A hobbyist wants a small round robot that drives about a room by itself and turns away from walls before it touches them. It's a single build for the owner's own use, so it must go together at a table with hand tools. The owner will go on changing it: new software, new plug-on boards, and small circuits tried out without soldering.

It runs indoors on smooth, dry floors, among furniture, and gets lifted, carried and now and then jammed. It must turn within its own outline, so that it can leave a corner. Batteries must be of kinds sold in any supermarket, and changing them mustn't mean taking the boards apart. This is a cheap product: money spent on tooling or special parts has to be justified.

| Need | Target or limit |
|---|---|
| Quantity | 1 a year |
| Circle swept when turning on the spot | 150 mm across at most |
| Height | 150 mm at most |
| Mass, ready to drive | 500 g at most |
| Cruising speed | 0.2 m/s at least |
| Flat wall ahead | sensed from 50 mm to 1 m beyond the front edge; never touched when met head on |
| Floor seams | 1 mm high |
| Running time on one set of batteries | 2 h at least |
| Supply of the control electronics | 9 V nominal |
| Plug-on boards | Uno pattern: 68.6 x 53.3 mm, header rows 48.26 mm apart, 2.54 mm pitch |
| Programming | USB type B |
| Jammed wheel | no damage to motor, wiring or electronics |
| Off switch | one, which stops everything, also with USB connected |

## Design

## What the limits ask of the drive

At the 500 g limit, a ramp of 2 m/s² needs 1 N at the floor. On a 21 mm wheel radius, shared by two wheels, that is 1 × 0.021 / 2 = 0.011 N·m each. Cruising at 0.2 m/s on a 42 mm wheel (132 mm a turn) takes 91 rpm. The other load cases are a wheel jammed at full voltage, a wheel pushed on by hand, and the robot lifted by its upper deck. That lift hangs 4.9 N on four posts: even on one screw head (9.3 mm²) it presses the acrylic with 0.5 MPa, of the 70 or so that it bears.

## Turning inside its own outline

| Choice | Taken | Alternative | Why the alternative loses |
|---|---|---|---|
| Drive | two wheels on the centre line, ball caster behind | four driven wheels | two more motors, and the tyres scrub sideways in every turn |
| Floors | two decks | one deck | see below |
| Supply | 9 V block for electronics, four AA cells for motors | the 9 V block for all | 0.1 A + 2 × 0.1 A from 0.55 Ah is 1.8 h at best |
| Reduction | 100:1 | 30:1 | 0.2 m/s would be about 9 % duty, with about 0.012 N·m rated |
| Wall sensing | ultrasonic | touch bumper | it has to touch the wall |

On one deck, the packs lie flat behind the 15 mm wide motor brackets and reach 7.5 + 30.2 + 32.4 = 70.1 mm back. With the AA pack outermost, the corner of its 58 mm long holder is at √(70.1² + 29²) = 75.9 mm, outside the 75 mm radius. With the 9 V box on edge the packs fit, but the board must then lie crosswise in front, where a wheel blocks the power plug or, with the board turned round, stands close beside the USB plug. So the boards go upstairs.

Both decks are one 127 mm plate, the upper a quarter turn on. Its spare wheel openings then lie at the front and under the 9 V box. The decks stand 44.45 mm apart. Over the 29.2 mm high AA pack that leaves about 15 mm for a loop of lead, which lets the pack be drawn out.

## Keeping the caster on the floor

Both packs sit behind the axle. With the caster 58.3 mm back, they alone load it with (106 g × 40 + 62 g × 39) / 58.3 = 114 g, or 1.1 N. That leaves about 1.6 N on each wheel of a 430 g robot.

There is no front skid. I estimate that the caster lifts if the robot slows by more than 3.4 m/s², so the software ramps at 2 m/s² at most, coasts to a stop, and neither short-brakes nor backs away.

The 9.5 mm steel ball snaps into a printed cup. A 3 mm shim between cup and deck sets the deck level, 13 mm over the floor.

## From motor to floor

Each gearmotor is a bought N20 unit: 310 rpm free at 6 V, 0.04 N·m rated, 0.16 N·m stalled. The rotor's inertia adds ½ × 0.0022 × 0.00395² × 100² × 2 / 0.021 = 0.016 N·m to the ramp's 0.011 N·m, so rated torque is 1.5 times the need. With friction of 1, a tyre slips at 1.6 × 0.021 = 0.034 N·m, so pushing against a wall doesn't overload the motor either.

The wheel hangs on the 3 mm D shaft. The gearbox reaches into the hub, which puts the wheel's middle only 4.5 mm from the gearbox face. The D flat carries torque; two sprung jaws hold the wheel endways. I estimate 19 N to push it on and 12 N to hold it, under the 30 N that I allow along the gearbox shaft. Twelve lugs on each side of the hub's flange drive ribs inside the tyre.

A bracket over each motor has ribs that catch behind the gearbox's outer plates, and beads that press the can on the deck. Two screws 21 mm apart take the stall torque: 0.16 / 0.021 = 7.6 N, added to one and taken off the other.

## Seeing the wall

The ultrasonic module plugs into a breadboard on top, its axis 126 mm up. Its faces stand 36 mm behind the front rim, so its blind zone of about 20 mm lies inside the robot's own outline. If the software stops at a reading of 127 mm, the rim still has 91 mm. To coast from 0.24 m/s to rest within that takes a drag of 0.24² / (2 × 0.091) = 0.32 m/s² at least, to be tested.

## One switch, two supplies

The 9 V block sits in a bought box with a switch and feeds the controller through a barrel plug. The AA pack feeds the motor shield. A transistor there is to pass the motor supply only while the 9 V is on, so that one switch cuts both, even with USB plugged in. It isn't in the model yet, nor are the fuses, the bridge and the controller's chips. The USB socket's 5 V pin feeds nothing: joined to the controller's supply, it would keep the controller awake with the switch off. So the controller runs on the 9 V block alone, also while it takes a program.

Each motor is to have a 0.5 A resettable fuse. Jammed on fresh cells, a motor draws 6.4 V / (3.75 + 0.5 + 0.5 + 0.7) Ω = 1.17 A, just under the bridge's steady 1.2 A, until its fuse opens.

Motor leads rise through a window of the upper deck to a screw terminal; the pack's pair passes a slot. No cable crosses a moving joint.

## Making one

One robot can't repay steel tools. Flat pieces are laser-cut, and shaped ones are printed in nylon powder, without draft and with play for the print's scatter. The tyre is the only moulded piece. It parts along the tread's centre groove and needs no slides, as the soft tyre peels off its core.

| Piece | Count | Material | Process |
|---|---|---|---|
| Deck | 2 | white acrylic, 3 mm | laser-cut |
| Hub | 2 | PA12, white | powder-printed, axis upright |
| Tyre | 2 | silicone, black | two-piece hand mould |
| Motor bracket | 2 | PA12, white | powder-printed on end |
| Caster cup | 1 | PA12, dyed black | powder-printed on its side |
| Caster shim | 1 | black acrylic, 3 mm | laser-cut |
| Pack pad | 1 | self-adhesive foam | laser-cut |
| Controller, motor shield, prototyping shield | 1 each | FR4 | etched and soldered |
| Standoffs, 2-56 screws and nuts | – | aluminium, steel | bought |
| Gearmotors, ball, battery holders, sensor, breadboard, connectors | – | – | bought |

## Assembly and fresh batteries

1. Solder the leads to the motors. Stretch the tyres over the hubs, press the nuts into the brackets, snap the brackets over the motors and push on the wheels. Screw each drive to the lower deck from below.
2. Fit caster and posts. Dress the upper deck with its standoffs, pen posts and foam pad, thread the leads through, and screw it on.
3. Fit the controller and plug in the motor shield. Slide in the AA pack from the rear and close its pen with the hanging rear post.
4. Clamp the leads while a driver still reaches the terminals. Then add the prototyping shield, the sensor and the 9 V box, which is held by hook-and-loop tape.

For fresh AA cells, only the rear post is unscrewed. The 9 V box lifts off its tape.

## Check against the brief

| Target | Verdict |
|---|---|
| Quantity 1 | met: no tool but one hand mould |
| Swept circle 150 mm | met: 133 mm, set by the AA pack's corner, which stands 3 mm outside the decks |
| Height 150 mm | met: 136 mm at the sensor's top |
| Mass 500 g | to be tested: 430 g estimated |
| Speed 0.2 m/s | to be tested: 0.68 m/s free; about 0.24 m/s at 35 % duty |
| Wall from 50 mm to 1 m, not touched | to be tested; the sensor is rated from 20 mm to 4 m |
| Seams of 1 mm | to be tested: the caster cup, the lowest fixed part, clears them by 1 mm, but the jolt may lift the caster |
| 2 h running | to be tested: 0.55 Ah / 0.1 A = 5.5 h on paper for the electronics, about 2 Ah / 0.2 A = 10 h for the motors |
| 9 V supply, Uno pattern, USB B | supply and pattern met: 9 V block; 68.6 × 53.3 mm, rows 48.26 mm apart, 2.54 mm pitch. The USB B socket is drawn, but the controller's chips have to be added before programming can be tried |
| Jammed wheel | to be tested: 1.17 A against 1.2 A is a thin margin; worn cells may not open the fuse, and the motor's heat then has to be worked out |
| One off switch | not shown: the transistor that must cut the motor supply has to be added to the motor shield, then tried with USB plugged in |
| Batteries without unstacking boards | met: the AA pack slides out below them, the 9 V box lifts off beside them; supermarkets sell both kinds |
| Put together with hand tools | met, with a soldering iron among them |
| Circuits tried without soldering | met: the breadboard has 170 points, some of them taken by the sensor |
| Cheap | missed: my own boards and wheels cost far more than ready-made ones; not costed |

These weak spots stay open, and the owner has yet to be asked about them:

- Ready-made boards and wheels would be far cheaper for one robot. Boards of the same pattern can replace mine, but a motor shield then needs the same fuses, and a cut-off transistor that stays off at the nearly 5 V which USB feeds back through a bought controller's regulator to its 9 V pin. That controller's USB 5 V line must be opened too, or it stays awake with the switch off; whether it still takes programs then has to be tried. So boards and wheels must be bought; whether a bought wheel clears the gearbox and goes on its shaft with less than 30 N has to be tried.
- With no bumper and a sensor 126 mm up, the robot misses low obstacles; a second sensor must be added near the floor.
- Hard braking tips it forward; a front skid must be added if the software can't prevent that.
- Programs load only with the switch on. The motors are live then, so the wheels must be held off the table, and an hour on the cable takes 0.1 Ah of the block's 0.55 Ah. A separate break in the motor supply has to be worked out.
- The bracket's pegs have 0.2 mm of play in the deck. By estimate, one in twenty will need easing by hand. Thinner pegs would spare that.

## Costly boards and wheels

The model that follows still has my own boards and wheels, and that holds up its release. For bought ones, three things have to be worked out: the motor shield's fuses and cut-off transistor, the controller's opened USB line, and the wheel's fit on its shaft.

design.py (build123d, millimetres) builds the pieces and their assembly, and ends with product, the parts list, where each made piece names the folder of its shop programs. Its other words: bodies: what moves as one, the first standing still; joins: how the copies of a body hold; joints: a tree, each at 0 in the pose drawn; holds_by: the pair that keeps a setting, or hand, or load; stops: copies that meet at the end of a range; couples: gears, screws, belts and cables; rolls: how it runs on the floor; cables: drawn only; order: each copy with the way it comes from, and how far; show: about six seconds of the product at work; along: threaded on before the wire is fixed; yearly: how many are made in a year; spec: the ratings, loads, sizes and flows of such a product; drives: what moves each axis; unit: two parts of one bought reducer or screw. Part 1 of 2:

FILE: design.py
"""Wall-Bot 0.1: a two-wheeled robot that turns away from walls. Its front is at -x and its left side at -y."""

from functools import cache
from math import cos, radians, sin, sqrt, tan

from build123d import *


UP = (Align.CENTER, Align.CENTER, Align.MIN)
DOWN = (Align.CENTER, Align.CENTER, Align.MAX)

# Screws, nuts and standoffs: 2-56 UNC, 3/16 inch hexagon
THREAD_D, THREAD_PITCH = 2.18, 0.454
SCREW_HOLE, PRINTED_HOLE = 2.4, 2.6
HEAD_D, HEAD_H = 4.2, 1.6
POST_SCREW, MOUNT_SCREW, CASTER_SCREW = 6.35, 7.9, 9.5
HEX_AF, NUT_H = 4.76, 1.6
LONG_STANDOFF, SHORT_STANDOFF, PEN_SPACER, BOARD_STANDOFF = 31.75, 12.7, 9.5, 15.1
STUD, TAPPED, TIP_CHAMFER = 6.35, 7.5, 0.25

# Wheel: 42 x 19
TYRE_R, TYRE_W = 21, 19
CARCASS_R, SHOULDER_R, SIDEWALL_R = 18.9, 18.4, 14.7
TREAD_LUGS, TREAD_TURN, LUG_STAGGER = 18, 8, -6  # blocks on each side; the far row is the near one turned round
LUG_W, LUG_BOW, LUG_BOW_Z, LUG_HOOK = 4.7, 1.4, 4.6, 2  # a block bows out from the shoulder, and its inner end hooks back
LUG_FLAT, LUG_SHOULDER = 5, 7  # its top is level this far from the crown, then falls on this radius
LUG_NOSE, LUG_TIP, LUG_EDGE = 3, 0.9, 0.6
CROWN_GROOVE = 0.8
HUB_R, HUB_INNER_R, HUB_BAND_R = 17.5, 10.8, 13.4
HUB_W, RIM_W, HUB_LIP = 13.4, 8.2, 1.9
HUB_FLANGE, HUB_LUG_W = 1.4, 3.8
HUB_TEETH, HUB_TOOTH_W = 12, 3
WEB_Z, WEB_T = 1.2, 2
BOSS_R, BOSS_IN, BOSS_OUT = 3.6, 3.6, 5.7
SLIT_W, SLIT_R = 1.2, 7.7
HUB_PLAY = 0.15  # the D bore takes the shaft freely; its flat lies on the shaft's and carries the torque
JAW_BACK, JAW_RUNOUT = 2.5, 1.2  # the slit runs right across the inner boss and leaves two sprung jaws, with flat backs
JAW_GRIP, GRIP_TURN = 0.24, 15  # their pads stand this much closer than the shaft is thick, and are turned so that they seat it on the flat
GRIP_W, GRIP_LEAD, GRIP_RAMP, GRIP_TAIL = 2, 0.3, 0.7, 2
TYRE_STRETCH = 0.15
TYRE_RIB_R, TYRE_RIB_W = 15, 3.6
WHEEL_Y = 44.5
WHEEL_TURN = -33

# Gearmotor: N20, 12 x 10, with a 3 mm D shaft
MOTOR_W, MOTOR_H = 12, 10
GEARBOX_L, CAN_L, END_CAP = 9, 14, 1.2
GEAR_PLATE, MID_PLATE_Z = 0.8, -5.4
GEAR_PIN = (-2.6, 1.9)
GEAR_RATIO = 100
SHAFT_D, SHAFT_FLAT, SHAFT_L = 3, 2.5, 10
TAG_X, TAG_L = 4, 2.6
LEAD_DIP = 3  # the right motor's red lead crosses under its black one
CAP_KEY, CAP_STAKE = (1.8, 0.5, 1.6), (0.5, 2.2, 0.7)
MOTOR_Y = WHEEL_Y - BOSS_IN - 0.9

# Motor bracket
BRACKET_WALL, BRACKET_L, BRACKET_PLAY = 1.3, 21.5, 0.2
CHANNEL_W, CHANNEL_H = MOTOR_W + 2 * BRACKET_PLAY, MOTOR_H + BRACKET_PLAY
EAR_X, EAR_Y, EAR_R = 10.5, 28, 4.2
EAR_FLOOR, NUT_PLAY, NUT_GRIP, NUT_RIB_R, NUT_LEAD = 2.4, 0.15, 0.1, 0.5, 0.5
EAR_H = EAR_FLOOR + NUT_H + NUT_LEAD
FLANGE_T, FLANGE_R = 1.5, 2.5
PEG_Y, PEG_D, PEG_L = 21.5, 2.2, 2.5
RIB_W, RIB_T, RIB_H = 5, 1.2, 0.7
CLAMP_X, CLAMP_W, CLAMP_L, CLAMP_SQUEEZE = 2.5, 1.6, 5, 0.2  # the roof springs by this much when the ears are down, and presses with about 45 N
GUIDE_YS, GUIDE_W, GUIDE_GRIP = (10.5, 20), 1.2, 0.05
BARB, BARB_Z = 0.3, 3

# Caster
BALL_D, BALL_PLAY = 9.5, 0.2
CASTER_X, CASTER_Y = 58.3, 6.7
CUP_R, CUP_BASE, CUP_TAIL_R = 6.1, 1.5, 3
FINGER_R, FINGER_SLIT = 5.9, 1.2
CUP_MOUTH_Z, CUP_LEAD = 2, 0.4  # the fingers' lips stand 0.3 inside the ball's radius, and spring open as it is pressed in
CUP_VENT_R = 2.2
SHIM_T = 3

# Deck: one plate serves twice, the upper one a quarter turn on
DECK_R, DECK_T = 63.5, 3
POST = 41.3
SLOT_W = 3.2
WHEEL_WELL = (43.4, 21, 2)  # length, width, corner
WINDOW, WINDOW_X = (12.5, 12.6, 0.8), 22.8
SQUARE, SQUARE_AT = (6.5, 6.5, 0.8), (29.2, 47.3)
RIM_SLOT_Y = 58.3
SIDE_SLOT = (31.3, 37.3)
SLANT_SLOT, STOP_SLOT, WIRE_SLOT = (9.5, SLOT_W, -45), (49, 30.2), (39.2, 20.4)
STOP_SHIFT = 0.5
PACK_STOP = (STOP_SLOT[0] + STOP_SHIFT, STOP_SLOT[1] - STOP_SHIFT)  # a post is set along this slot against the AA pack's clip
FRONT_PENS = [(PEG_Y, -EAR_X), (PEG_Y, EAR_X)]  # they hang in the upper deck's peg holes; the pen is 31.3 wide over the hexagons' corners
# The pattern of one quarter; the other three are its mirror images. Holes: x, y, diameter
DECK_HOLES = [
    (POST, POST, SCREW_HOLE), (CASTER_X, 0, 3), (CASTER_X, CASTER_Y, 3), (53.2, 8.4, SCREW_HOLE), (45.2, 0, SCREW_HOLE), (38.1, 0, SCREW_HOLE),
    (29.3, 29.7, SLOT_W), (27.3, 25, SLOT_W), (15.5, 24.7, SLOT_W), (0, RIM_SLOT_Y, SCREW_HOLE),
    (EAR_X, EAR_Y, SCREW_HOLE), (EAR_X, PEG_Y, SCREW_HOLE),  # a bracket's screw and peg
]
# Slots: x, y, length, width, angle
DECK_SLOTS = [
    (54.4, 16.5, 8.8, SLOT_W, 0), (*SIDE_SLOT, 9.8, SLOT_W, 0), (27, 17.8, 5.5, SCREW_HOLE, 0),
    (*STOP_SLOT, *SLANT_SLOT), (44.1, 25.3, *SLANT_SLOT), (*WIRE_SLOT, *SLANT_SLOT),
    (53.2, 0, 17, 1.6, 90), (0, RIM_SLOT_Y, 9.4, 1.6, 0),
    (35.6, 15.8, 8, 2.2, -45), (33, 0, 10, 2.2, 90),
]

# Heights over the floor
LOWER_TOP = TYRE_R - MOTOR_H / 2
LOWER_Z = LOWER_TOP - DECK_T
UPPER_Z = LOWER_TOP + LONG_STANDOFF + SHORT_STANDOFF
UPPER_TOP = UPPER_Z + DECK_T
CUP_TOP = LOWER_Z - SHIM_T

# Boards: Arduino Uno outline, holes and headers. A board's x runs from the USB edge, its y from the power header's edge
BOARD_T, BOARD_W, BOARD_L, BOARD_TAB = 1.6, 53.34, 66.04, 2.54
BOARD_TAB_Y = (2.54, 40.4)
SHIELD_EDGE, CONTROLLER_CORNER = 1, 1.5
BOARD_HOLE = 3.2
BOARD_HOLES = [(13.97, 2.54), (15.24, 50.8), (66.04, 7.62), (66.04, 35.56)]
SHIELD_HOLES = [BOARD_HOLES[0], BOARD_HOLES[1], BOARD_HOLES[3]]
STACK_X, STACK_Y = 22.6, -34.8
CONTROLLER_Z = UPPER_TOP + BOARD_STANDOFF
MOTOR_SHIELD_Z = CONTROLLER_Z + BOARD_T + 11
PROTO_SHIELD_Z = MOTOR_SHIELD_Z + BOARD_T + 11.4
PITCH, PIN, PIN_HOLE = 2.54, 0.64, 1
SOCKET_W, SOCKET_H, SOCKET_DEEP = 2.5, 8.5, 6.8
TAIL, STACKING_TAIL, PIN_ROOT = 3.2, 10.5, 1.5
CONTACT_GAP = PIN - 0.04  # a sprung contact opens to take its pin
NEAR_ROW, FAR_ROW = 2.54, 50.8
# Socket strips: ways, then x, y and turn of the middle
POWER_8, POWER_6 = (8, 36.83, NEAR_ROW, 0), (6, 39.37, NEAR_ROW, 0)
ANALOG = (6, 57.15, NEAR_ROW, 0)
DIGITAL_LOW = (8, 54.61, FAR_ROW, 180)
DIGITAL_10, DIGITAL_8 = (10, 30.23, FAR_ROW, 180), (8, 32.77, FAR_ROW, 180)
RAIL_SOCKET, SPARE_SOCKET = (8, 3.6, 20.3, 90), (4, 66.3, 15.6, 90)
UNO_STRIPS = [POWER_8, ANALOG, DIGITAL_LOW, DIGITAL_10]
PROTO_STRIPS = [POWER_6, ANALOG, DIGITAL_LOW, DIGITAL_8]

# Controller: USB type B socket and 5.5 x 2.1 power jack, each placed by the middle of its mouth
USB_AT, USB_SIZE = (-5.7, 38.1, 0), (16.3, 12, 10.8)
USB_PINS = [(15, -1.25), (15, 1.25), (13, 1.25), (13, -1.25)]
USB_LEGS = [(10.3, 6.02), (10.3, -6.02)]
JACK_AT, JACK_SIZE, JACK_AXIS = (-1.5, 9.3, 0), (14.4, 9, 11), 6.5  # its rear corner stands 2.5 from the mounting screw's axis
JACK_PINS = [(13.7, 0), (7.7, 0), (10.7, -4.7)]
BARREL_D, BARREL_BORE, BARREL_L = 5.5, 2.1, 9.5
PLUG_D, PLUG_TIP_D, PLUG_L, PLUG_GAP = 9.8, 6.6, 23, 0.4
BOX_LEAD_D = 2.2

# Motor shield: screw terminals with ways, x, y and turn
TERMINAL_PITCH, TERMINAL_H, TERMINAL_FRONT, TERMINAL_BACK, WIRE_H = 3.5, 8.5, 3.3, 3.6, 2.4
LEFT_TERMINAL, RIGHT_TERMINAL, POWER_TERMINAL = (5, 4.5, 22, -90), (5, 64.9, 14.4, 90), (2, 21, 3.6, 0)
GRID_AT, GRID = (35.6, 37), (19, 6)
SERVO_AT, SERVO_SUPPLY_AT = (9.2, 49.5), (2.8, 48.9, 90)

# Prototyping shield: x, y and turn of its parts
BUTTONS = [(5.9, 48.4, 0), (26.9, 4.1, 0)]
BUTTON_W, BUTTON_H, BUTTON_LEGS = 6, 3.5, (6.5, 4.5)
POT_AT, POT_W, POT_H = (6.4, 4.9, 90), 9.5, 4.7
POT_PINS = [(0, PITCH), (PITCH, 0), (0, -PITCH)]
KNOB_H = 5.6
RED_LAMP, GREEN_LAMP, POWER_LAMP = (19.9, 3.6, 90), (17.6, 46.4, 90), (65.4, 36.8, 90)
RESISTORS = [(15.9, 2, 90), (12.2, 48.6, -90), (59.5, 35.5, 90)]  # the third is the power lamp's
SELECTOR = (3, 12.9, 4, 90)
SPARE_PADS = (8, 11, 20.3, 90)
BREADBOARD_AT, BREADBOARD, BREADBOARD_PAD = (34.6, 25, 0), (45, 34, 9), 1
BREADBOARD_ROWS, BREADBOARD_WAYS = 17, 5
STRIPPED = 6  # a jumper's bare end
BREADBOARD_TOP = PROTO_SHIELD_Z + BOARD_T + BREADBOARD_PAD + BREADBOARD[2]

# Ultrasonic module HC-SR04: x along its board, y up, z out of its back
SENSOR_L, SENSOR_H, SENSOR_T = 44, 20, 1.4
SENSOR_PIN_X, SENSOR_PIN_Y, SENSOR_PIN_Z = -0.6, 1.5, 2.9
SENSOR_ROW, SENSOR_COLUMN = -0.5, -3.5  # middle of its pins, in pitches from the breadboard's middle
TRANSDUCER_D, TRANSDUCER_L, TRANSDUCER_X = 16, 12, 13
SENSOR_CHIPS = [(-17, 9.5, 0, 7), (0.5, 10.5, 0, 7), (18, 10, 90, 8)]  # x, y, turn, legs a side
SENSOR_TRANSISTORS = [(-9, 18), (14, 18)]
SENSOR_UPRIGHT = [(-18, 18), (-16, 18), (-14, 18), (-12, 18), (-6, 18), (-4, 18), (0, 18), (5, 18), (18, 18), (20, 18), (-9.5, 15), (-9.5, 12), (-7.5, 12),
                  (-5.5, 12), (7, 10.5), (-9.5, 6.5), (-20.5, 1.8), (-18.5, 1.8), (-16.5, 1.8), (-14.5, 1.8), (-9.5, 2)]
SENSOR_LYING = [(10, 18.5), (-20, 15), (-16.5, 15), (-6.5, 15.8), (-6.5, 14.2), (5.5, 15.5), (10.5, 11.5), (10.5, 9.5), (-6.5, 8.5), (-6.5, 6.5), (-6.5, 4.5),
                (1, 4.5), (5, 4.5), (17.5, 3.8), (-20, 4.5), (-12, 1.2)]

# AA pack: it lies a little askew in its pen, with a post at each end and a foam pad on top
CELL_D, CELL_L, CELL_BAY = 14.4, 50.3, 14.75  # IEC LR6
HOLDER_W, HOLDER_L, HOLDER_H, HOLDER_END = 30.2, 58, 29.2, 1.8
CELL_X, CELL_Z = 7.35, 7.35
CONTACT_H = 0.8
CLIP = (25, 5.4, 12.5)
HOLDER_LIP, FINGER_GAP = 3, 18
HOLDER_AT, HOLDER_TURN = (41.1, -36.4), 1.4
PACK_PAD, PACK_PAD_AT = (12, 28, 20), (30.5, -6)  # free size; squeezed by a quarter, it presses the 1 N pack down with about 5 N
CELLS = [(1, 1, 1), (1, -1, -1), (-1, 1, -1), (-1, -1, 1)]  # side, tier, and the way that plus points

# 9 V box
BOX_W, BOX_L, BOX_H, BOX_WALL = 32.4, 67, 21, 1.5
BOX_EDGE, LID_H = 3, 6
BOX_HEEL, BOX_Y, BOX_LEAN = 52, 1, 4  # its rear edge lies on the deck, its front edge on the tape
TAPE_X, TAPE_W, TAPE_L, HOOKS_T = 29.8, 8, 44, 0.7  # hook-and-loop tape: a finger on the switch lifts this edge with 3 N, and it holds about 14
BOX_EXIT, LEAD_GRIP = (-8, 9), 2.5
BOX_SEAM, BOX_WINDOW, BOX_WINDOW_AT = 2.5, (2.2, 1.6), (-5.2, 30.4)
SWITCH_AT, SWITCH_WINDOW, SWITCH_TRAVEL = (3.7, 27.8), (8.4, 4), 4
SLIDER_FOOT = 5  # wider than the window, which keeps it in
SWITCH_BODY = (13, 6, 5)
BLOCK = (26.5, 46.2, 17.5)  # IEC 6LR61
BLOCK_STUD, STUD_R, BLOCK_STUDS, BLOCK_Y = 2.3, 2.9, 12.7, -30.5
BOX_PENS = [(SIDE_SLOT[1], -35), (RIM_SLOT_Y, 0)]


def mirrored(x, y):
    """A place in one quarter of the deck with its mirror images."""
    return sorted({(sx * x, sy * y) for sx in (1, -1) for sy in (1, -1)})


def row(ways, pitch=PITCH):
    return [((k - (ways - 1) / 2) * pitch, 0) for k in range(ways)]


def spots(at, points):
    """The pins of a part that stands at (x, y, turn), in its board's coordinates."""
    x, y, turn = at
    c, s = cos(radians(turn)), sin(radians(turn))
    return [(x + a * c - b * s, y + a * s + b * c) for a, b in points]


def strip_pins(strips, pitch=PITCH):
    return [p for ways, *at in strips for p in spots(at, row(ways, pitch))]


def outline(*points):
    with BuildLine() as line:
        Polyline(*points, close=True)
    return Face(line.wire())


# ---------------------------------------------------------------- chassis

BOARD_POSTS = [(STACK_X - y, STACK_Y + x) for x, y in BOARD_HOLES]


def make_deck():
    with BuildPart() as deck:
        with BuildSketch():
            Circle(DECK_R)
            with Locations(*mirrored(0, WHEEL_Y)):
                RectangleRounded(*WHEEL_WELL, mode=Mode.SUBTRACT)
            with Locations(*mirrored(WINDOW_X, 0)):
                RectangleRounded(*WINDOW, mode=Mode.SUBTRACT)
            with Locations(*mirrored(*SQUARE_AT)):
                RectangleRounded(*SQUARE, mode=Mode.SUBTRACT)
            for x, y, length, width, angle in DECK_SLOTS:
                with Locations(*[Location(p, angle if p[0] * p[1] >= 0 else -angle) for p in mirrored(x, y)]):
                    SlotOverall(length, width, mode=Mode.SUBTRACT)
            for x, y, d in DECK_HOLES:
                with Locations(*mirrored(x, y)):
                    Circle(d / 2, mode=Mode.SUBTRACT)
            with Locations(*[(y, -x) for x, y in BOARD_POSTS]):  # for the controller
                Circle(SCREW_HOLE / 2, mode=Mode.SUBTRACT)
        extrude(amount=DECK_T)
    return deck.part


def d_bore(more):
    """The section of the 3 mm D shaft, larger by so much on its diameter."""
    with BuildSketch() as bore:
        Circle((SHAFT_D + more) / 2)
        with Locations((0, SHAFT_D / 2 - SHAFT_FLAT - more / 2)):
            Rectangle(2 * SHAFT_D, SHAFT_D, align=(Align.CENTER, Align.MAX), mode=Mode.SUBTRACT)
    return bore.sketch


def make_hub():
    rim = RIM_W / 2
    face, teeth, web_top = rim + HUB_LIP, HUB_W - RIM_W - HUB_LIP, WEB_Z + WEB_T
    with BuildPart() as hub:
        with BuildSketch(Plane.XZ) as section:
            add(outline(
                (0, -BOSS_IN), (BOSS_R - 0.2, -BOSS_IN), (BOSS_R + 0.2, WEB_Z), (HUB_INNER_R, WEB_Z), (HUB_INNER_R, -rim),
                (HUB_BAND_R, -rim), (HUB_BAND_R, -HUB_FLANGE / 2), (HUB_R, -HUB_FLANGE / 2), (HUB_R, HUB_FLANGE / 2), (HUB_BAND_R, HUB_FLANGE / 2),
                (HUB_BAND_R, rim), (HUB_BAND_R - 0.25, face), (HUB_INNER_R, face), (HUB_INNER_R - 0.4, web_top),
                (BOSS_R + 0.6, web_top), (BOSS_R - 0.2, BOSS_OUT), (0, BOSS_OUT)))
            fillet(section.vertices().filter_by_position(Axis.Y, WEB_Z - 0.1, web_top + 0.1), WEB_T / 3)
        revolve(axis=Axis.Z)
        # Lugs on both sides of the flange, staggered, which drive the tyre's ribs
        for side, start in ((-1, 0), (1, 180 / HUB_TEETH)):
            root = Plane.XY.offset(side * HUB_FLANGE / 2)
            with BuildPart(mode=Mode.PRIVATE) as lug:
                for plane, reach, width in ((root, HUB_R - 0.15, HUB_LUG_W), (Plane.XY.offset(side * rim), HUB_R - 1.2, HUB_LUG_W - 0.4)):
                    with BuildSketch(plane), Locations((HUB_BAND_R - 0.8, 0)):
                        Rectangle(reach - HUB_BAND_R + 0.8, width, align=(Align.MIN, Align.CENTER))
                loft()
            with PolarLocations(0, HUB_TEETH, start):
                add(lug.part)
        # Teeth for a reflective encoder
        with BuildSketch(Plane.XY.offset(-rim)):
            with PolarLocations((HUB_INNER_R + HUB_BAND_R) / 2 - 0.1, HUB_TEETH):
                Rectangle(HUB_BAND_R - HUB_INNER_R - 0.4, HUB_TOOTH_W)
        extrude(amount=-teeth)
        # D bore for the 3 mm motor shaft, with a lead-in and a slit
        for z, more in ((-BOSS_IN, 0.8), (0.5 - BOSS_IN, HUB_PLAY), (BOSS_OUT, HUB_PLAY)):
            with BuildSketch(Plane.XY.offset(z)), Locations((0, HUB_PLAY / 2)):
                add(d_bore(more))
        loft(ruled=True, mode=Mode.SUBTRACT)
        with BuildSketch():
            Rectangle(SLIT_W, SLIT_R, align=(Align.CENTER, Align.MIN))
        extrude(amount=HUB_W, both=True, mode=Mode.SUBTRACT)
        # Two jaws hold the wheel on the shaft, and let it be pushed on without straining the gearbox
        crest, crest_z, reach = (SHAFT_D - JAW_GRIP) / 2, GRIP_LEAD + GRIP_RAMP - BOSS_IN, JAW_BACK + 2 * JAW_RUNOUT
        for turn in (GRIP_TURN, 180 - GRIP_TURN):
            with BuildSketch(Plane.XZ.rotated((0, 0, turn))):
                add(outline((JAW_BACK, -BOSS_IN), (SHAFT_D / 2 + GRIP_LEAD, -BOSS_IN), (SHAFT_D / 2, GRIP_LEAD - BOSS_IN), (crest, crest_z), (JAW_BACK, crest_z + GRIP_TAIL)))
            extrude(amount=GRIP_W / 2, both=True)
        with BuildSketch(Plane.XZ):
            with Locations((0, WEB_Z)):
                SlotOverall(2 * BOSS_IN, SLIT_W, rotation=90, align=(Align.MAX, Align.CENTER))
            add(outline((JAW_BACK, -BOSS_IN), (JAW_BACK, WEB_Z - JAW_RUNOUT), (reach, WEB_Z), (reach, -BOSS_IN)))
            mirror(about=Plane.YZ)
        extrude(amount=reach, both=True, mode=Mode.SUBTRACT)
    return hub.part


def tyre_room():
    """Half section of the room inside the tyre: the channel for the hub's rim, and the funnel of each sidewall."""
    half, rim, channel, bead = TYRE_W / 2, RIM_W / 2, HUB_R - TYRE_STRETCH, HUB_BAND_R - 0.1
    upper = [(channel, HUB_FLANGE / 2), (HUB_R - 1.1, rim), (bead, rim), (bead, rim + HUB_LIP - 0.4), (SIDEWALL_R, half), (0, half)]
    return outline(*upper, *[(r, -z) for r, z in upper[::-1]])


def tread_lug():
    """One broad, rounded block of the tread. It stands on the +y side and runs from the crown to the shoulder at +z."""
    half, side = TYRE_W / 2, LUG_W / 2
    spine = [(LUG_BOW / 2, half + 0.5), (-LUG_BOW / 2, LUG_BOW_Z), (LUG_HOOK - LUG_BOW / 2, CROWN_GROOVE / 2)]
    with BuildPart() as lug:
        with BuildSketch(Plane.XZ.offset(-SIDEWALL_R)) as plan:
            with BuildLine():
                for way in (side, -side):
                    ThreePointArc(*[(x + way, z) for x, z in spine])
                for x, z in (spine[0], spine[-1]):
                    Line((x - side, z), (x + side, z))
            make_face()
            for corner, radius in ((-1, LUG_TIP), (0, LUG_NOSE)):
                fillet(plan.vertices().group_by(Axis.Y)[0].sort_by(Axis.X)[corner], radius)
        extrude(amount=-TYRE_R)
        with BuildSketch(Plane.XZ):
            with BuildLine():
                shoulder = CenterArc((TYRE_R - LUG_SHOULDER, LUG_FLAT), LUG_SHOULDER, 0, 90)
                Polyline(shoulder @ 1, (TYRE_R - LUG_SHOULDER, 0), (TYRE_R, 0), shoulder @ 0)
            make_face()
        revolve(axis=Axis.Z, mode=Mode.INTERSECT)
        flanks = lug.faces().filter_by(lambda f: abs(f.normal_at().Y) < 0.01 and f.center().Z < half)
        fillet([e for e in flanks.edges() if min(v.Y for v in e.vertices()) > SIDEWALL_R + 1], LUG_EDGE)
        split(bisect_by=Plane.XY.offset(half), keep=Keep.BOTTOM)
    return lug.part


def make_tyre():
    half, lug = TYRE_W / 2, tread_lug()
    with BuildPart() as tyre:
        with BuildSketch(Plane.XZ):
            with BuildLine():
                Polyline((SHOULDER_R, half), (0, half), (0, -half), (SHOULDER_R, -half))
                ThreePointArc((SHOULDER_R, -half), (CARCASS_R, 0), (SHOULDER_R, half))
            make_face()
        revolve(axis=Axis.Z)
        with PolarLocations(0, TREAD_LUGS, TREAD_TURN):
            add(lug)
        with PolarLocations(0, TREAD_LUGS, TREAD_TURN + LUG_STAGGER):
            add(lug, rotation=(0, 180, 0))
        with BuildSketch(Plane.XZ):
            add(tyre_room())
        revolve(axis=Axis.Z, mode=Mode.SUBTRACT)
        # Ribs lie between the hub's lugs and take the torque
        for side, start in ((-1, 180 / HUB_TEETH), (1, 0)):
            with BuildSketch(Plane.XY.offset(side * (HUB_FLANGE / 2 + 0.2))), PolarLocations(TYRE_RIB_R, HUB_TEETH, WHEEL_TURN + start):
                Rectangle(HUB_R - TYRE_RIB_R, TYRE_RIB_W, align=(Align.MIN, Align.CENTER))
            extrude(amount=side * RIM_W / 2)
    return tyre.part


def make_motor_bracket():
    half = CHANNEL_W / 2
    ear_y, peg_y = MOTOR_Y - EAR_Y, MOTOR_Y - PEG_Y
    ears, pocket = [(-EAR_X, ear_y), (EAR_X, ear_y)], HEX_AF / 2 + NUT_PLAY
    with BuildPart() as bracket:
        with BuildSketch(Plane.XZ) as saddle:
            Rectangle(CHANNEL_W + 2 * BRACKET_WALL, CHANNEL_H + BRACKET_WALL, align=(Align.CENTER, Align.MIN))
            fillet(saddle.vertices().group_by(Axis.Y)[-1], BRACKET_WALL)
        extrude(amount=-BRACKET_L)
        with BuildSketch(), Locations((0, ear_y)):
            SlotCenterToCenter(2 * EAR_X, 2 * EAR_R)
        extrude(amount=EAR_H)
        with BuildSketch(), Locations((0, peg_y + FLANGE_R)):
            RectangleRounded(2 * (EAR_X + FLANGE_R), peg_y - ear_y + 2 * FLANGE_R, FLANGE_R, align=(Align.CENTER, Align.MAX))
        extrude(amount=FLANGE_T)
        with BuildSketch(Plane.XZ) as channel:
            Rectangle(CHANNEL_W, CHANNEL_H, align=(Align.CENTER, Align.MIN))
            fillet(channel.vertices().group_by(Axis.Y)[-1], BRACKET_WALL / 2)
        extrude(amount=-BRACKET_L, mode=Mode.SUBTRACT)
        # Two ribs catch behind the gearbox's outer plates and locate the motor along its axis
        inset = GEAR_PLATE + BRACKET_PLAY / 2 + RIB_T / 2
        with BuildSketch(Plane.XY.offset(CHANNEL_H)), Locations((0, inset), (0, GEARBOX_L - inset)):
            Rectangle(RIB_W, RIB_T)
        extrude(amount=-RIB_H, taper=15)
        # Two beads in line with the screws press the can on the deck
        with BuildSketch(Plane.XY.offset(CHANNEL_H)), Locations((-CLAMP_X, ear_y), (CLAMP_X, ear_y)):
            Rectangle(CLAMP_W, CLAMP_L)
        extrude(amount=-BRACKET_PLAY - CLAMP_SQUEEZE, taper=45)
        # Four guides centre the can; their barbs snap under its round sides and keep it in until the bracket is screwed down
        crest = MOTOR_W / 2 - GUIDE_GRIP
        for y in GUIDE_YS:
            with BuildSketch(Plane.XZ.offset(-y)):
                add(outline((half, 1), (half, CHANNEL_H), (crest, CHANNEL_H), (crest, BARB_Z + 1.2), (MOTOR_W / 2 - BARB, BARB_Z)))
                mirror(about=Plane.YZ)
            extrude(amount=GUIDE_W / 2, both=True)
        # Two pegs set it square on the deck
        with Locations((-EAR_X, peg_y), (EAR_X, peg_y)):
            Cylinder(PEG_D / 2, PEG_L, align=DOWN)
        chamfer(bracket.edges().group_by(Axis.Z)[0], 0.4)
        # Pockets with a lead-in; three ribs in each hold the nut against the screw's tip
        with BuildSketch(Plane.XY.offset(EAR_FLOOR)), Locations(*ears):
            RegularPolygon(pocket, 6, major_radius=False, rotation=30)
        extrude(amount=NUT_H, mode=Mode.SUBTRACT)
        with BuildSketch(Plane.XY.offset(EAR_FLOOR + NUT_H)), Locations(*ears):
            RegularPolygon(pocket, 6, major_radius=False, rotation=30)
        extrude(amount=NUT_LEAD, taper=-30, mode=Mode.SUBTRACT)
        with Locations((0, 0, EAR_FLOOR)), Locations(*ears), PolarLocations(HEX_AF / 2 - NUT_GRIP + NUT_RIB_R, 3):
            Cylinder(NUT_RIB_R, NUT_H, align=UP)
        with Locations((0, 0, EAR_FLOOR)), Locations(*ears):
            Hole(PRINTED_HOLE / 2)
    return bracket.part


def caster_outline(hole):
    """The base of the caster: round at the ball, with a tail for each screw."""
    lean = (CUP_R - CUP_TAIL_R) / CASTER_Y
    across = sqrt(1 - lean ** 2)
    waist, tail = (CUP_R * across, CUP_R * lean), (CUP_TAIL_R * across, CASTER_Y + CUP_TAIL_R * lean)
    with BuildSketch() as base:
        with BuildLine():
            ThreePointArc((waist[0], -waist[1]), (CUP_R, 0), waist)
            Line(waist, tail)
            ThreePointArc(tail, (0, CASTER_Y + CUP_TAIL_R), (-tail[0], tail[1]))
            Line((-tail[0], tail[1]), (-waist[0], waist[1]))
            ThreePointArc((-waist[0], waist[1]), (-CUP_R, 0), (-waist[0], -waist[1]))
            Line((-waist[0], -waist[1]), (-tail[0], -tail[1]))
            ThreePointArc((-tail[0], -tail[1]), (0, -CASTER_Y - CUP_TAIL_R), (tail[0], -tail[1]))
            Line((tail[0], -tail[1]), (waist[0], -waist[1]))
        make_face()
        with Locations(*mirrored(0, CASTER_Y)):
            Circle(hole / 2, mode=Mode.SUBTRACT)
    return base.sketch


def make_caster_cup():
    """Its origin is on the floor, under the ball."""
    under, seat = CUP_TOP - CUP_BASE, BALL_D / 2 + BALL_PLAY
    tall = under - CUP_MOUTH_Z
    with BuildPart() as cup:
        with Locations((0, 0, CUP_MOUTH_Z)):
            Cylinder(FINGER_R, tall, align=UP)
        fillet(cup.edges().sort_by(Axis.Z)[0], CUP_LEAD)
        # Room for the screw heads, and a slit: four fingers are left
        with BuildSketch(Plane.XY.offset(under)):
            Rectangle(3 * CUP_R, FINGER_SLIT)
            with Locations(*mirrored(0, CASTER_Y)):
                Circle(HEAD_D / 2 + 0.5)
        extrude(amount=-tall, mode=Mode.SUBTRACT)
        with BuildSketch(Plane.XY.offset(under)):
            add(caster_outline(PRINTED_HOLE))
        extrude(amount=CUP_BASE)
        with Locations((0, 0, BALL_D - seat)):
            Sphere(seat, rotation=(0, 0, 90), mode=Mode.SUBTRACT)
        with Locations((0, 0, CUP_MOUTH_Z)):  # the ball's lead-in
            Cone(BALL_D / 2, BALL_D / 2 - 1.5 * CUP_LEAD, 2 * CUP_LEAD, align=UP, mode=Mode.SUBTRACT)
        with Locations((0, 0, CUP_TOP)):
            Cylinder(CUP_VENT_R, CUP_BASE, align=DOWN, mode=Mode.SUBTRACT)
    return cup.part


def make_caster_shim():
    with BuildPart() as shim:
        with BuildSketch():
            add(caster_outline(SCREW_HOLE))
        extrude(amount=SHIM_T)
    return shim.part


def make_caster_ball():
    with BuildPart() as ball:
        Sphere(BALL_D / 2)
    return ball.part


# ---------------------------------------------------------------- fasteners

def make_screw(length):
    with BuildPart() as screw:
        Cylinder(HEAD_D / 2, HEAD_H, align=UP)
        fillet(screw.edges().sort_by(Axis.Z)[-1], 1)
        Cylinder(THREAD_D / 2, length, align=DOWN)
        chamfer(screw.edges().sort_by(Axis.Z)[0], TIP_CHAMFER)
        with Locations((0, 0, HEAD_H)), PolarLocations(0, 2, angular_range=180):
            Box(2.2, 0.55, 1, align=DOWN, mode=Mode.SUBTRACT)
    return screw.part


def hexagon(length):
    with BuildPart() as bar:
        Cylinder(0.59 * HEX_AF, length, align=UP)
        chamfer(bar.edges().filter_by(GeomType.CIRCLE), 0.08 * HEX_AF)
        with BuildSketch():
            RegularPolygon(HEX_AF / 2, 6, major_radius=False, rotation=30)
        extrude(amount=length, mode=Mode.INTERSECT)
    return bar.part


def make_nut():
    with BuildPart() as nut:
        add(hexagon(NUT_H))
        Hole(THREAD_D / 2)
    return nut.part


def make_standoff(length, stud):
    with BuildPart() as standoff:
        add(hexagon(length))
        with Locations((0, 0, length)):
            CounterSinkHole(THREAD_D / 2, THREAD_D / 2 + 0.4, TAPPED, 90)
        if stud:
            Cylinder(THREAD_D / 2, STUD, align=DOWN)
            chamfer(standoff.edges().sort_by(Axis.Z)[0], TIP_CHAMFER)
        else:
            with Locations(Rot(180, 0, 0)):
                CounterSinkHole(THREAD_D / 2, THREAD_D / 2 + 0.4, TAPPED, 90)
    return standoff.part


# ---------------------------------------------------------------- gearmotor: its shaft points along +z from the gearbox's face

CAN_END = -GEARBOX_L - CAN_L
GEAR_POSTS = [(4.3, 3.3), (-4.3, -3.3)]
GEAR_TIERS = [-7.55, -6.2, -3.9, -2.8]  # middle of each mesh, from the rotor to the output
GEAR_R, PINION_R, GEAR_T = 2.4, 0.78, 0.9


def can_section(inset=0):
    with BuildSketch() as section:
        Circle(MOTOR_W / 2 - inset)
        Rectangle(MOTOR_W, MOTOR_H - 2 * inset, mode=Mode.INTERSECT)
    return section.sketch


def toothed(radius, teeth):
    """The outline of a fine gear"""
    corners = [(radius - 0.28 * (k % 2), radians(180 * k / teeth)) for k in range(2 * teeth)]
    return outline(*[(r * cos(a), r * sin(a)) for r, a in corners])


def make_motor_can():
    with BuildPart() as can:
        with BuildSketch(Plane.XY.offset(-GEARBOX_L)):
            add(can_section())
        extrude(amount=-CAN_L)
        with BuildSketch(Plane.XY.offset(CAN_END)):
            add(can_section(0.5))
        extrude(amount=CAN_L - 0.6, mode=Mode.SUBTRACT)
        with BuildSketch(Plane.XY.offset(CAN_END + 3.5)):  # two magnets
            add(can_section(0.4))
            Circle(4.2, mode=Mode.SUBTRACT)
            Rectangle(4, MOTOR_H, mode=Mode.SUBTRACT)
        extrude(amount=8.5)
        Cylinder(0.53, 3 * CAN_L, mode=Mode.SUBTRACT)
        with Locations(*[(x, y, -GEARBOX_L - CAN_L / 2) for x, y in mirrored(1.8, MOTOR_H / 2)]):  # dents that stop the magnets
            Box(0.7, 0.4, 4.5, mode=Mode.SUBTRACT)
        with Locations(*[(x, 0, -GEARBOX_L - 1.3) for x in (-MOTOR_W / 2 - 0.4, MOTOR_W / 2 + 0.4)]):
            Sphere(0.7, mode=Mode.SUBTRACT)
        with Locations((0, (MOTOR_H - CAP_KEY[1]) / 2, CAN_END)):  # notch for the end cap's key
            Box(*CAP_KEY, align=UP, mode=Mode.SUBTRACT)
        with BuildSketch(Plane.XY.offset(CAN_END)):  # two tabs are staked over the end cap
            add(can_section())
            add(can_section(CAP_STAKE[0]), mode=Mode.SUBTRACT)
            Rectangle(MOTOR_W, CAP_STAKE[1], mode=Mode.INTERSECT)
        extrude(amount=-CAP_STAKE[2])
    return can.part


def make_motor_end_cap():
    with BuildPart() as cap:
        with BuildSketch(Plane.XY.offset(CAN_END)):
            add(can_section())
            with GridLocations(MOTOR_W, 0, 2, 1):  # room for the can's tabs
                Rectangle(2 * CAP_STAKE[0] + 0.4, CAP_STAKE[1] + 0.6, mode=Mode.SUBTRACT)
        extrude(amount=-END_CAP)
        with Locations((0, (MOTOR_H - CAP_KEY[1]) / 2, CAN_END)):
            Box(*CAP_KEY, align=UP)
        with Locations((0, 0, CAN_END - END_CAP)):
            Cylinder(2.5, 1.1, align=DOWN)
        Cylinder(0.53, 6 * CAN_L, mode=Mode.SUBTRACT)
    return cap.part


def make_motor_tag():
    with BuildPart() as tag:
        Box(0.3, 1.5, TAG_L, align=DOWN)
        with Locations(Pos(0, 0, 0.8 - TAG_L) * Rot(0, 90, 0)):
            Cylinder(0.4, 1, mode=Mode.SUBTRACT)
    return tag.part


def make_motor_rotor():
    with BuildPart() as rotor:
        with BuildSketch(Plane.XY.offset(CAN_END + 4)):  # three wound poles
            Circle(3.95)
            with PolarLocations(3.2, 3):
                Rectangle(3, 1.2, mode=Mode.SUBTRACT)
        extrude(amount=7.5)
        with Locations((0, 0, CAN_END + 0.5)):  # commutator
            Cylinder(1.2, 3.5, align=UP)
        with Locations((0, 0, GEAR_TIERS[0])):
            Cylinder(0.5, GEAR_TIERS[0] - CAN_END + END_CAP + 0.8, align=DOWN)
        with BuildSketch(Plane.XY.offset(GEAR_TIERS[0])):
            add(toothed(PINION_R + 0.02, 12))
        extrude(amount=GEAR_T / 2, both=True)
    return rotor.part


def make_gearbox_frame():
    with BuildPart() as frame:
        for top in (0, GEAR_PLATE - GEARBOX_L):
            with BuildSketch(Plane.XY.offset(top)):
                RectangleRounded(MOTOR_W, MOTOR_H, 0.8)
            extrude(amount=-GEAR_PLATE)
        with BuildSketch(Plane.XY.offset(MID_PLATE_Z)):
            RectangleRounded(MOTOR_W, MOTOR_H, 0.8)
            with Locations((-MOTOR_W / 2, MOTOR_H / 2)):
                Rectangle(9.6, 9, mode=Mode.SUBTRACT)
            Circle(0.55, mode=Mode.SUBTRACT)
        extrude(amount=0.6)
        with Locations(*GEAR_POSTS):
            Cylinder(1.25, GEARBOX_L, align=DOWN)
        Cylinder(2, 0.7, align=UP)
        Cylinder(SHAFT_D / 2 + 0.03, 2 * GEAR_PLATE + 0.2, mode=Mode.SUBTRACT)
        with Locations((0, 0, -GEARBOX_L)):
            Cylinder(1.5, GEAR_PLATE, align=UP, mode=Mode.SUBTRACT)
        with Locations(*mirrored(4.5, 0)):  # M1.6 face holes, 9 apart, unused
            Cylinder(0.8, GEAR_PLATE, align=DOWN, mode=Mode.SUBTRACT)
    return frame.part


def make_gearbox_gears():
    """The three cluster gears between rotor and output: two on a side pin, one in line with the shaft."""
    with BuildPart() as gears:
        with Locations((*GEAR_PIN, -GEAR_PLATE)):
            Cylinder(0.45, GEARBOX_L - 2 * GEAR_PLATE, align=DOWN)
        for tier, at, radius, teeth in ((0, GEAR_PIN, GEAR_R, 35), (1, GEAR_PIN, PINION_R, 11), (1, (0, 0), GEAR_R, 37),
                                        (2, (0, 0), PINION_R, 13), (2, GEAR_PIN, GEAR_R, 35), (3, GEAR_PIN, PINION_R, 10)):
            with BuildSketch(Plane.XY.offset(GEAR_TIERS[tier])), Locations(at):
                add(toothed(radius, teeth))
            extrude(amount=GEAR_T / 2, both=True)
        with Locations((0, 0, GEAR_TIERS[1])):
            Cylinder(0.55, GEAR_TIERS[2] - GEAR_TIERS[1], align=UP)
        Cylinder(0.33, GEARBOX_L, align=DOWN, mode=Mode.SUBTRACT)
    return gears.part


def make_motor_shaft():
    with BuildPart() as shaft:
        with Locations((0, 0, SHAFT_L)):
            Cylinder(SHAFT_D / 2, SHAFT_L - GEAR_TIERS[3], align=DOWN)
        chamfer(shaft.edges().sort_by(Axis.Z)[-1], 0.3)
        with Locations((0, SHAFT_D / 2 - SHAFT_FLAT, 0.8)):
            Box(SHAFT_D, SHAFT_D, SHAFT_L, align=(Align.CENTER, Align.MAX, Align.MIN), mode=Mode.SUBTRACT)
        with BuildSketch(Plane.XY.offset(GEAR_TIERS[3] - GEAR_T / 2)):
            add(toothed(GEAR_R, 38))
        extrude(amount=-GEAR_TIERS[3] + GEAR_T / 2 - GEAR_PLATE - 0.1)
        Cylinder(0.3, GEAR_T / 2 - GEAR_TIERS[1], align=DOWN)  # spigot for the gear in line
    return shaft.part


# ---------------------------------------------------------------- boards

BUTTON_PINS = mirrored(BUTTON_LEGS[0] / 2, BUTTON_LEGS[1] / 2)
RESISTOR_PINS = [(0, 0), (PITCH, 0)]
GRID_HOLES = [(GRID_AT[0] + x, GRID_AT[1] + y) for y, _ in row(GRID[1]) for x, _ in row(GRID[0])]  # free pads for the user's own parts
SERVO_HOLES = [(SERVO_AT[0] + x, SERVO_AT[1] + y) for y, _ in row(2) for x, _ in row(3)] + spots(SERVO_SUPPLY_AT, row(2, TERMINAL_PITCH))  # left empty


def board_outline(start):
    low, high = BOARD_TAB_Y
    end = BOARD_L + BOARD_TAB
    return [(start, 0), (BOARD_L, 0), (BOARD_L, low), (end, low + BOARD_TAB), (end, high - BOARD_TAB), (BOARD_L, high),
            (BOARD_L, BOARD_W - 1.5), (BOARD_L - 1.5, BOARD_W), (start, BOARD_W)]


def bare_board(start, holes, corner=0):
    """holes: for each diameter, the places; corner: the radius of the two corners at the USB edge."""
    with BuildPart() as board:
        with BuildSketch() as plan:
            add(outline(*board_outline(start)))
            if corner:
                fillet(plan.vertices().group_by(Axis.X)[0], corner)
            for d, places in holes:
                with Locations(*places):
                    Circle(d / 2, mode=Mode.SUBTRACT)
        extrude(amount=BOARD_T)
    return board.part


def make_controller_board():
    return bare_board(0, [(BOARD_HOLE, BOARD_HOLES), (PIN_HOLE, strip_pins(UNO_STRIPS)), (0.92, spots(USB_AT, USB_PINS)),
                          (2.33, spots(USB_AT, USB_LEGS)), (1.6, spots(JACK_AT, JACK_PINS))], CONTROLLER_CORNER)


def make_motor_shield_board():
    return bare_board(SHIELD_EDGE, [(BOARD_HOLE, SHIELD_HOLES), (PIN_HOLE, strip_pins(UNO_STRIPS) + GRID_HOLES + SERVO_HOLES),
                                    (1.2, strip_pins([LEFT_TERMINAL, RIGHT_TERMINAL, POWER_TERMINAL], TERMINAL_PITCH))])


def make_proto_shield_board():
    return bare_board(SHIELD_EDGE, [(PIN_HOLE, strip_pins([*PROTO_STRIPS, RAIL_SOCKET, SPARE_SOCKET, SELECTOR, SPARE_PADS])),
                                    (1.1, [p for at in BUTTONS for p in spots(at, BUTTON_PINS)]),
                                    (0.9, [p for at in (RED_LAMP, GREEN_LAMP, POWER_LAMP) for p in spots(at, row(2))]),
                                    (0.8, spots(POT_AT, POT_PINS) + [p for at in RESISTORS for p in spots(at, RESISTOR_PINS)])])


# ---------------------------------------------------------------- parts on the boards: z = 0 is the board's top

@cache
def make_socket(ways, tail=0):
    with BuildPart() as socket:
        Box(ways * PITCH, SOCKET_W, SOCKET_H, align=UP)
        with BuildSketch(Plane.XY.offset(SOCKET_H)), Locations(*row(ways)):
            Rectangle(1.5, 1.5)
        extrude(amount=-1, taper=20, mode=Mode.SUBTRACT)
        with Locations((0, 0, SOCKET_H)), Locations(*row(ways)):
            Box(PIN, CONTACT_GAP, SOCKET_DEEP, align=DOWN, mode=Mode.SUBTRACT)
        if tail:
            with Locations(*row(ways)):
                Box(PIN, PIN, tail, align=DOWN)
        else:
            with Locations(*row(ways)):
                Box(PIN, CONTACT_GAP, PIN_ROOT, align=UP, mode=Mode.SUBTRACT)
    return socket.part


@cache
def make_stacking_pins(ways):
    with BuildPart() as pins:
        with Locations((0, 0, PIN_ROOT)), Locations(*row(ways)):
            Box(PIN, PIN, PIN_ROOT + STACKING_TAIL, align=DOWN)
    return pins.part


def make_usb_socket():
    length, width, high = USB_SIZE
    with BuildPart() as usb:
        Box(length, width, high, align=(Align.MIN, Align.CENTER, Align.MIN))
        with BuildSketch(Plane.YZ) as mouth:
            with Locations((0, high / 2)):
                Rectangle(9.6, 8.8)
            chamfer(mouth.vertices().group_by(Axis.Y)[-1], 1.8)
        extrude(amount=9, mode=Mode.SUBTRACT)
        # Flaps folded into the mouth, and the seam where the shell's top folds down over each side
        with BuildSketch(Plane.YZ.offset(0.2)), Locations((0, high / 2)):
            Rectangle(9.6, 8.8)
            Rectangle(8.8, 8, mode=Mode.SUBTRACT)
            with Locations((-4.4, -3), (4.4, -3), (-4.4, 2.2), (4.4, 2.2)):
                Rectangle(1.2, 1.4, mode=Mode.SUBTRACT)
        extrude(amount=1.6)
        for side in (1, -1):
            with BuildSketch(Plane.XZ.offset(side * width / 2)):
                add(outline((0.3, high - 0.2), (2.2, high - 2.4), (length, high - 2.4), (length, high - 2.7), (2.1, high - 2.7), (0.3, high - 0.6)))
            extrude(amount=0.2, both=True, mode=Mode.SUBTRACT)
        with Locations(*USB_PINS):
            Cylinder(0.35, TAIL, align=DOWN)
        with Locations(*[(x, y * 0.97, 0) for x, y in USB_LEGS]):
            Box(1.9, 0.3, TAIL, align=DOWN)
    return usb.part


def make_usb_tongue():
    with BuildPart() as tongue:
        with Locations((1, 0, USB_SIZE[2] / 2)):
            Box(8, 5.6, 3.2, align=(Align.MIN, Align.CENTER, Align.CENTER))
    return tongue.part


def make_power_jack():
    length, width, high = JACK_SIZE
    with BuildPart() as jack:
        Box(3.5, width, high, align=(Align.MIN, Align.CENTER, Align.MIN))
        with BuildSketch(Plane.YZ):
            Rectangle(width, JACK_AXIS, align=(Align.CENTER, Align.MIN))
            with Locations((0, JACK_AXIS)):
                Circle(width / 2 - 0.2)
        extrude(amount=length)
        with BuildSketch(Plane.YZ), Locations((0, JACK_AXIS)):
            Circle(BARREL_D / 2)
            Circle(BARREL_BORE / 2, mode=Mode.SUBTRACT)
        extrude(amount=BARREL_L - PLUG_GAP, mode=Mode.SUBTRACT)
        with Locations(*JACK_PINS[:2]):
            Box(1, 1, TAIL, align=DOWN)
    return jack.part


def make_power_jack_tag():
    """The switch contact's leg, which runs down the jack's side."""
    x, y = JACK_PINS[2]
    thick = 2 * (-y - JACK_SIZE[1] / 2)
    with BuildPart() as tag, Locations((x, y)):
        Box(2.6, thick, JACK_AXIS - 1, align=UP)
        Box(1, thick, TAIL, align=DOWN)
    return tag.part


def make_plug_grip():
    """The moulded grip runs along +z from its face."""
    waist = 13.6
    with BuildPart() as grip:
        with BuildSketch(Plane.XZ):
            with BuildLine():
                Polyline((PLUG_TIP_D / 2, PLUG_L), (0, PLUG_L), (0, 0), (PLUG_D / 2 - 0.1, 0))
                ThreePointArc((PLUG_D / 2 - 0.1, 0), (PLUG_D / 2 - 0.1, 6), (PLUG_TIP_D / 2, PLUG_L))
            make_face()
        revolve(axis=Axis.Z)
        # Three rings of notches let the tail bend
        for k in range(3):
            with BuildSketch(Plane.XY.offset(waist + 3.2 * k)):
                Circle(PLUG_D)
                Circle(2.5, mode=Mode.SUBTRACT)
                Rectangle(3 * PLUG_D, 1.4, rotation=90 * (k % 2), mode=Mode.SUBTRACT)
            extrude(amount=1.1, mode=Mode.SUBTRACT)
        # Four patches of pimples for the fingers
        for k in range(5):
            with Locations(*[Rot(0, 0, 90 * patch + 13 * (n - 1.5)) * Pos(PLUG_D / 2 - 0.25, 0, 4.5 + 1.1 * k) for patch in range(4) for n in range(4)]):
                Box(0.6, 0.6, 0.6)
    return grip.part


def make_plug_barrel():
    with BuildPart() as barrel:
        Cylinder(BARREL_D / 2, BARREL_L, align=DOWN)
        chamfer(barrel.edges().sort_by(Axis.Z)[0], 0.4)
        Cylinder(BARREL_BORE / 2, BARREL_L, align=DOWN, mode=Mode.SUBTRACT)
    return barrel.part

@cache
def make_terminal(ways):
    """Wires enter from -y."""
    with BuildPart() as block:
        with BuildSketch(Plane.YZ):
            add(outline((-TERMINAL_FRONT, 0), (TERMINAL_BACK, 0), (TERMINAL_BACK, 5.5), (2.2, TERMINAL_H), (-2, TERMINAL_H), (-TERMINAL_FRONT, 5.5)))
        extrude(amount=ways * TERMINAL_PITCH / 2, both=True)
        with Locations(*row(ways, TERMINAL_PITCH)):
            with Locations((0, -TERMINAL_FRONT, 0.5)):
                Box(2.6, 5, 4.3, align=(Align.CENTER, Align.MIN, Align.MIN), mode=Mode.SUBTRACT)
            with Locations((0, -TERMINAL_FRONT, 0)):
                Box(1.2, 2, 0.5, align=(Align.CENTER, Align.MIN, Align.MIN), mode=Mode.SUBTRACT)
            with Locations((0, 0, TERMINAL_H)):
                Cylinder(1.4, TERMINAL_H - 4, align=DOWN, mode=Mode.SUBTRACT)
        # Grooves in the ends, by which blocks are keyed together; a long one is a block of two ways and one of three
        for end in (-ways * TERMINAL_PITCH / 2, ways * TERMINAL_PITCH / 2):
            with Locations((end, -1.6, TERMINAL_H - 1.5), (end, 2.6, 2.5)):
                Box(0.6, 0.7, 5, mode=Mode.SUBTRACT)
        if ways > 3:
            with Locations(((3 - ways / 2) * TERMINAL_PITCH, -TERMINAL_FRONT, 5.2)):
                Box(0.15, 4, TERMINAL_H, align=UP, mode=Mode.SUBTRACT)
    return block.part


@cache
def make_terminal_clamps(ways):
    with BuildPart() as clamps:
        with Locations(*row(ways, TERMINAL_PITCH)):
            with Locations((0, -0.3, 3.6)):
                Box(2.6, 4, 1.2, align=UP)
            with Locations((0, 0, 4.8)):
                Cylinder(1.3, 3, align=UP)
            with Locations((0, 0, 7.8)):
                Box(2.8, 0.5, 0.7, align=DOWN, mode=Mode.SUBTRACT)
            Cylinder(0.45, TAIL, align=DOWN)
    return clamps.part


def make_button_body():
    with BuildPart() as body:
        Box(BUTTON_W, BUTTON_W, BUTTON_H - 0.3, align=UP)
        with Locations((0, 0, BUTTON_H - 0.3)):
            Cylinder(1.75, 2, align=UP)
            with GridLocations(4.4, 4.4, 2, 2):
                Cylinder(0.5, 0.6, align=UP)
        chamfer(body.edges().sort_by(Axis.Z)[-1], 0.2)
    return body.part


def make_button_metal():
    with BuildPart() as metal:
        with BuildSketch(Plane.XY.offset(BUTTON_H)):
            Rectangle(BUTTON_W, BUTTON_W)
            Circle(1.85, mode=Mode.SUBTRACT)
            with GridLocations(4.4, 4.4, 2, 2):
                Circle(0.5, mode=Mode.SUBTRACT)
        extrude(amount=-0.3)
        with Locations(*[(x, y, 1.4) for x, y in BUTTON_PINS]):
            Box(BUTTON_LEGS[0] - BUTTON_W, 0.7, TAIL + 1.4, align=DOWN)
    return metal.part


def make_potentiometer():
    with BuildPart() as pot:
        Box(POT_W, POT_W, POT_H, align=UP)
        with Locations((0, 0, POT_H)):
            Cylinder(2.05, 2, align=DOWN, mode=Mode.SUBTRACT)
        with Locations(*POT_PINS):
            Cylinder(0.28, TAIL, align=DOWN)
    return pot.part


def make_potentiometer_knob():
    skirt = KNOB_H - 1.2
    with BuildPart() as knob:
        with Locations((0, 0, 0.05)):
            Cone(4.55, 4, skirt, align=UP)
        with PolarLocations(4.6, 40), Locations(Rot(0, -7, 0)):
            Box(0.55, 0.3, 3 * skirt, mode=Mode.SUBTRACT)
        Cylinder(2, 3.9)
        with Locations((0, 0, skirt)):
            Cylinder(3.6, KNOB_H - skirt, align=UP)
        with Locations((0, 0, KNOB_H)):  # a low rim round its face
            Cylinder(3.2, 0.15, align=DOWN, mode=Mode.SUBTRACT)
        with BuildSketch(Plane.XY.offset(KNOB_H)):  # arrow slot for a screwdriver
            add(outline((-2.8, -0.4), (1, -0.4), (1, -1.3), (3, 0), (1, 1.3), (1, 0.4), (-2.8, 0.4)))
        extrude(amount=-1, mode=Mode.SUBTRACT)
    return knob.part


def make_lamp():
    with BuildPart() as lamp:
        Cylinder(1.5, 5.3, align=UP)
        fillet(lamp.edges().sort_by(Axis.Z)[-1], 1.4)
        Cylinder(1.9, 1, align=UP)
        with Locations(*row(2)):
            Box(0.5, 0.5, TAIL, align=DOWN)
    return lamp.part


def make_resistor():
    with BuildPart() as body:
        Cylinder(1.15, 6.3, align=UP)
        fillet(body.edges().filter_by(GeomType.CIRCLE), 0.7)
        with BuildSketch(Plane.XY.offset(1.9)):
            Circle(2)
            Circle(1, mode=Mode.SUBTRACT)
        extrude(amount=2.5, mode=Mode.SUBTRACT)
    return body.part


def make_resistor_leads():
    with BuildPart() as leads:
        with BuildLine(Plane.XZ):
            Line((0, 6.3), (0, 6.5))
            ThreePointArc((0, 6.5), (PITCH / 2, 6.5 + PITCH / 2), (PITCH, 6.5))
            Line((PITCH, 6.5), (PITCH, -TAIL))
        with BuildSketch(Plane.XY.offset(6.3)):
            Circle(0.28)
        sweep()
        Cylinder(0.28, TAIL, align=DOWN)
    return leads.part


def make_selector_bar():
    with BuildPart() as bar:
        Box(SELECTOR[0] * PITCH, SOCKET_W, SOCKET_W, align=UP)
        with Locations(*row(SELECTOR[0])):
            Box(PIN, CONTACT_GAP, SOCKET_W, align=UP, mode=Mode.SUBTRACT)
    return bar.part


def make_selector_pins():
    with BuildPart() as pins:
        with Locations((0, 0, -TAIL)), Locations(*row(SELECTOR[0])):
            Box(PIN, PIN, TAIL + 8, align=UP)
    return pins.part


def make_breadboard():
    length, width, high = BREADBOARD
    banks = [(0, side * (BREADBOARD_WAYS + 2) / 2 * PITCH) for side in (1, -1)]
    with BuildPart(mode=Mode.PRIVATE) as hole:
        with BuildSketch():
            Rectangle(2, 2)
        extrude(amount=-1, taper=30)
        Box(CONTACT_GAP, PIN, 7, align=DOWN)
    with BuildPart() as board:
        with BuildSketch(Plane.YZ):  # its long sides are bevelled
            add(outline((-width / 2, 0), (width / 2, 0), (width / 2, high - 2.5), (width / 2 - 0.9, high), (0.9 - width / 2, high), (-width / 2, high - 2.5)))
        extrude(amount=length / 2, both=True)
        with BuildSketch():
            RectangleRounded(length, width, 0.6)
        extrude(amount=high, mode=Mode.INTERSECT)
        with Locations((0, 0, high)):
            Box(32, 2.8, 2.5, align=DOWN, mode=Mode.SUBTRACT)
            with Locations(*banks), GridLocations(PITCH, PITCH, BREADBOARD_ROWS, BREADBOARD_WAYS):
                add(hole.part, mode=Mode.SUBTRACT)
    return board.part


def make_breadboard_pad():
    with BuildPart() as pad:
        Box(BREADBOARD[0] - 1, BREADBOARD[1] - 1, BREADBOARD_PAD, align=UP)
    return pad.part


# ---------------------------------------------------------------- ultrasonic module

SENSOR_PINS = [(SENSOR_PIN_X + x, SENSOR_PIN_Y) for x, _ in row(4)]
SENSOR_PASSIVES = [Location(p, 90) for p in SENSOR_UPRIGHT] + [Location(p) for p in SENSOR_LYING]


def make_sensor_board():
    with BuildPart() as board:
        with BuildSketch():
            Rectangle(SENSOR_L, SENSOR_H, align=(Align.CENTER, Align.MIN))
            with Locations((-20.2, 18.2), (20.2, 1.8)):
                Circle(0.95, mode=Mode.SUBTRACT)
        extrude(amount=-SENSOR_T)
    return board.part


def make_sensor_chips():
    """All that is black on the back: three chips, two transistors, the pins' bar and the small passives' bodies."""
    with BuildPart() as chips:
        for x, y, turn, legs in SENSOR_CHIPS:
            with Locations(Location((x, y), turn)):
                Box(legs * PITCH / 2 - 0.2, 3.9, 1.6, align=UP)
        with Locations(*SENSOR_TRANSISTORS):
            Box(1.3, 2.9, 1.1, align=UP)
        with Locations((SENSOR_PIN_X, SENSOR_PIN_Y)):
            Box(4 * PITCH, SOCKET_W, 2.2, align=UP)
            with GridLocations(PITCH, SOCKET_W, 3, 2):  # notches between its ways
                Box(0.7, 0.7, 2.2, rotation=(0, 0, 45), align=UP, mode=Mode.SUBTRACT)
        with Locations(*SENSOR_PASSIVES):
            Box(1, 1.1, 0.55, align=UP)
    return chips.part


def make_sensor_solder():
    with BuildPart() as solder:
        for x, y, turn, legs in SENSOR_CHIPS:
            with Locations(Location((x, y), turn)), GridLocations(PITCH / 2, 5.3, legs, 2):
                Box(0.5, 1.4, 0.7, align=UP)
        with Locations(*SENSOR_PASSIVES), GridLocations(1.7, 0, 2, 1):
            Box(0.7, 1.25, 0.6, align=UP)
        with Locations((0, SENSOR_H / 2)), GridLocations(2 * TRANSDUCER_X, 10, 2, 2):
            Cone(1.1, 0.4, 1.1, align=UP)
    return solder.part


def make_sensor_pins():
    with BuildPart() as pins:
        with Locations(*[(x, y, 2.2) for x, y in SENSOR_PINS]):
            Box(PIN, PIN, SENSOR_PIN_Z - 2.2, align=UP)
        with Locations(*[(x, y + PIN / 2, SENSOR_PIN_Z) for x, y in SENSOR_PINS]):
            Box(PIN, 8, PIN, align=(Align.CENTER, Align.MAX, Align.CENTER))
    return pins.part


def make_transducer():
    with BuildPart() as can:
        Cylinder(TRANSDUCER_D / 2, TRANSDUCER_L, align=DOWN)
        fillet(can.edges().sort_by(Axis.Z)[0], 0.7)
        with Locations((0, 0, -TRANSDUCER_L)):
            Cylinder(TRANSDUCER_D / 2 - 1.6, 1, align=UP, mode=Mode.SUBTRACT)
    return can.part


def make_transducer_mesh():
    with BuildPart() as mesh:
        with Locations((0, 0, 1 - TRANSDUCER_L)):
            Cylinder(TRANSDUCER_D / 2 - 1.6, 0.4, align=DOWN)
    return mesh.part


def make_sensor_crystal():
    with BuildPart() as crystal:
        with BuildSketch():
            SlotOverall(10.5, 4)
        extrude(amount=-3.5)
    return crystal.part


# ---------------------------------------------------------------- AA pack: its origin is under the middle of the near end

def cell_axis(side, tier):
    return side * CELL_X, HOLDER_H / 2 + tier * CELL_Z
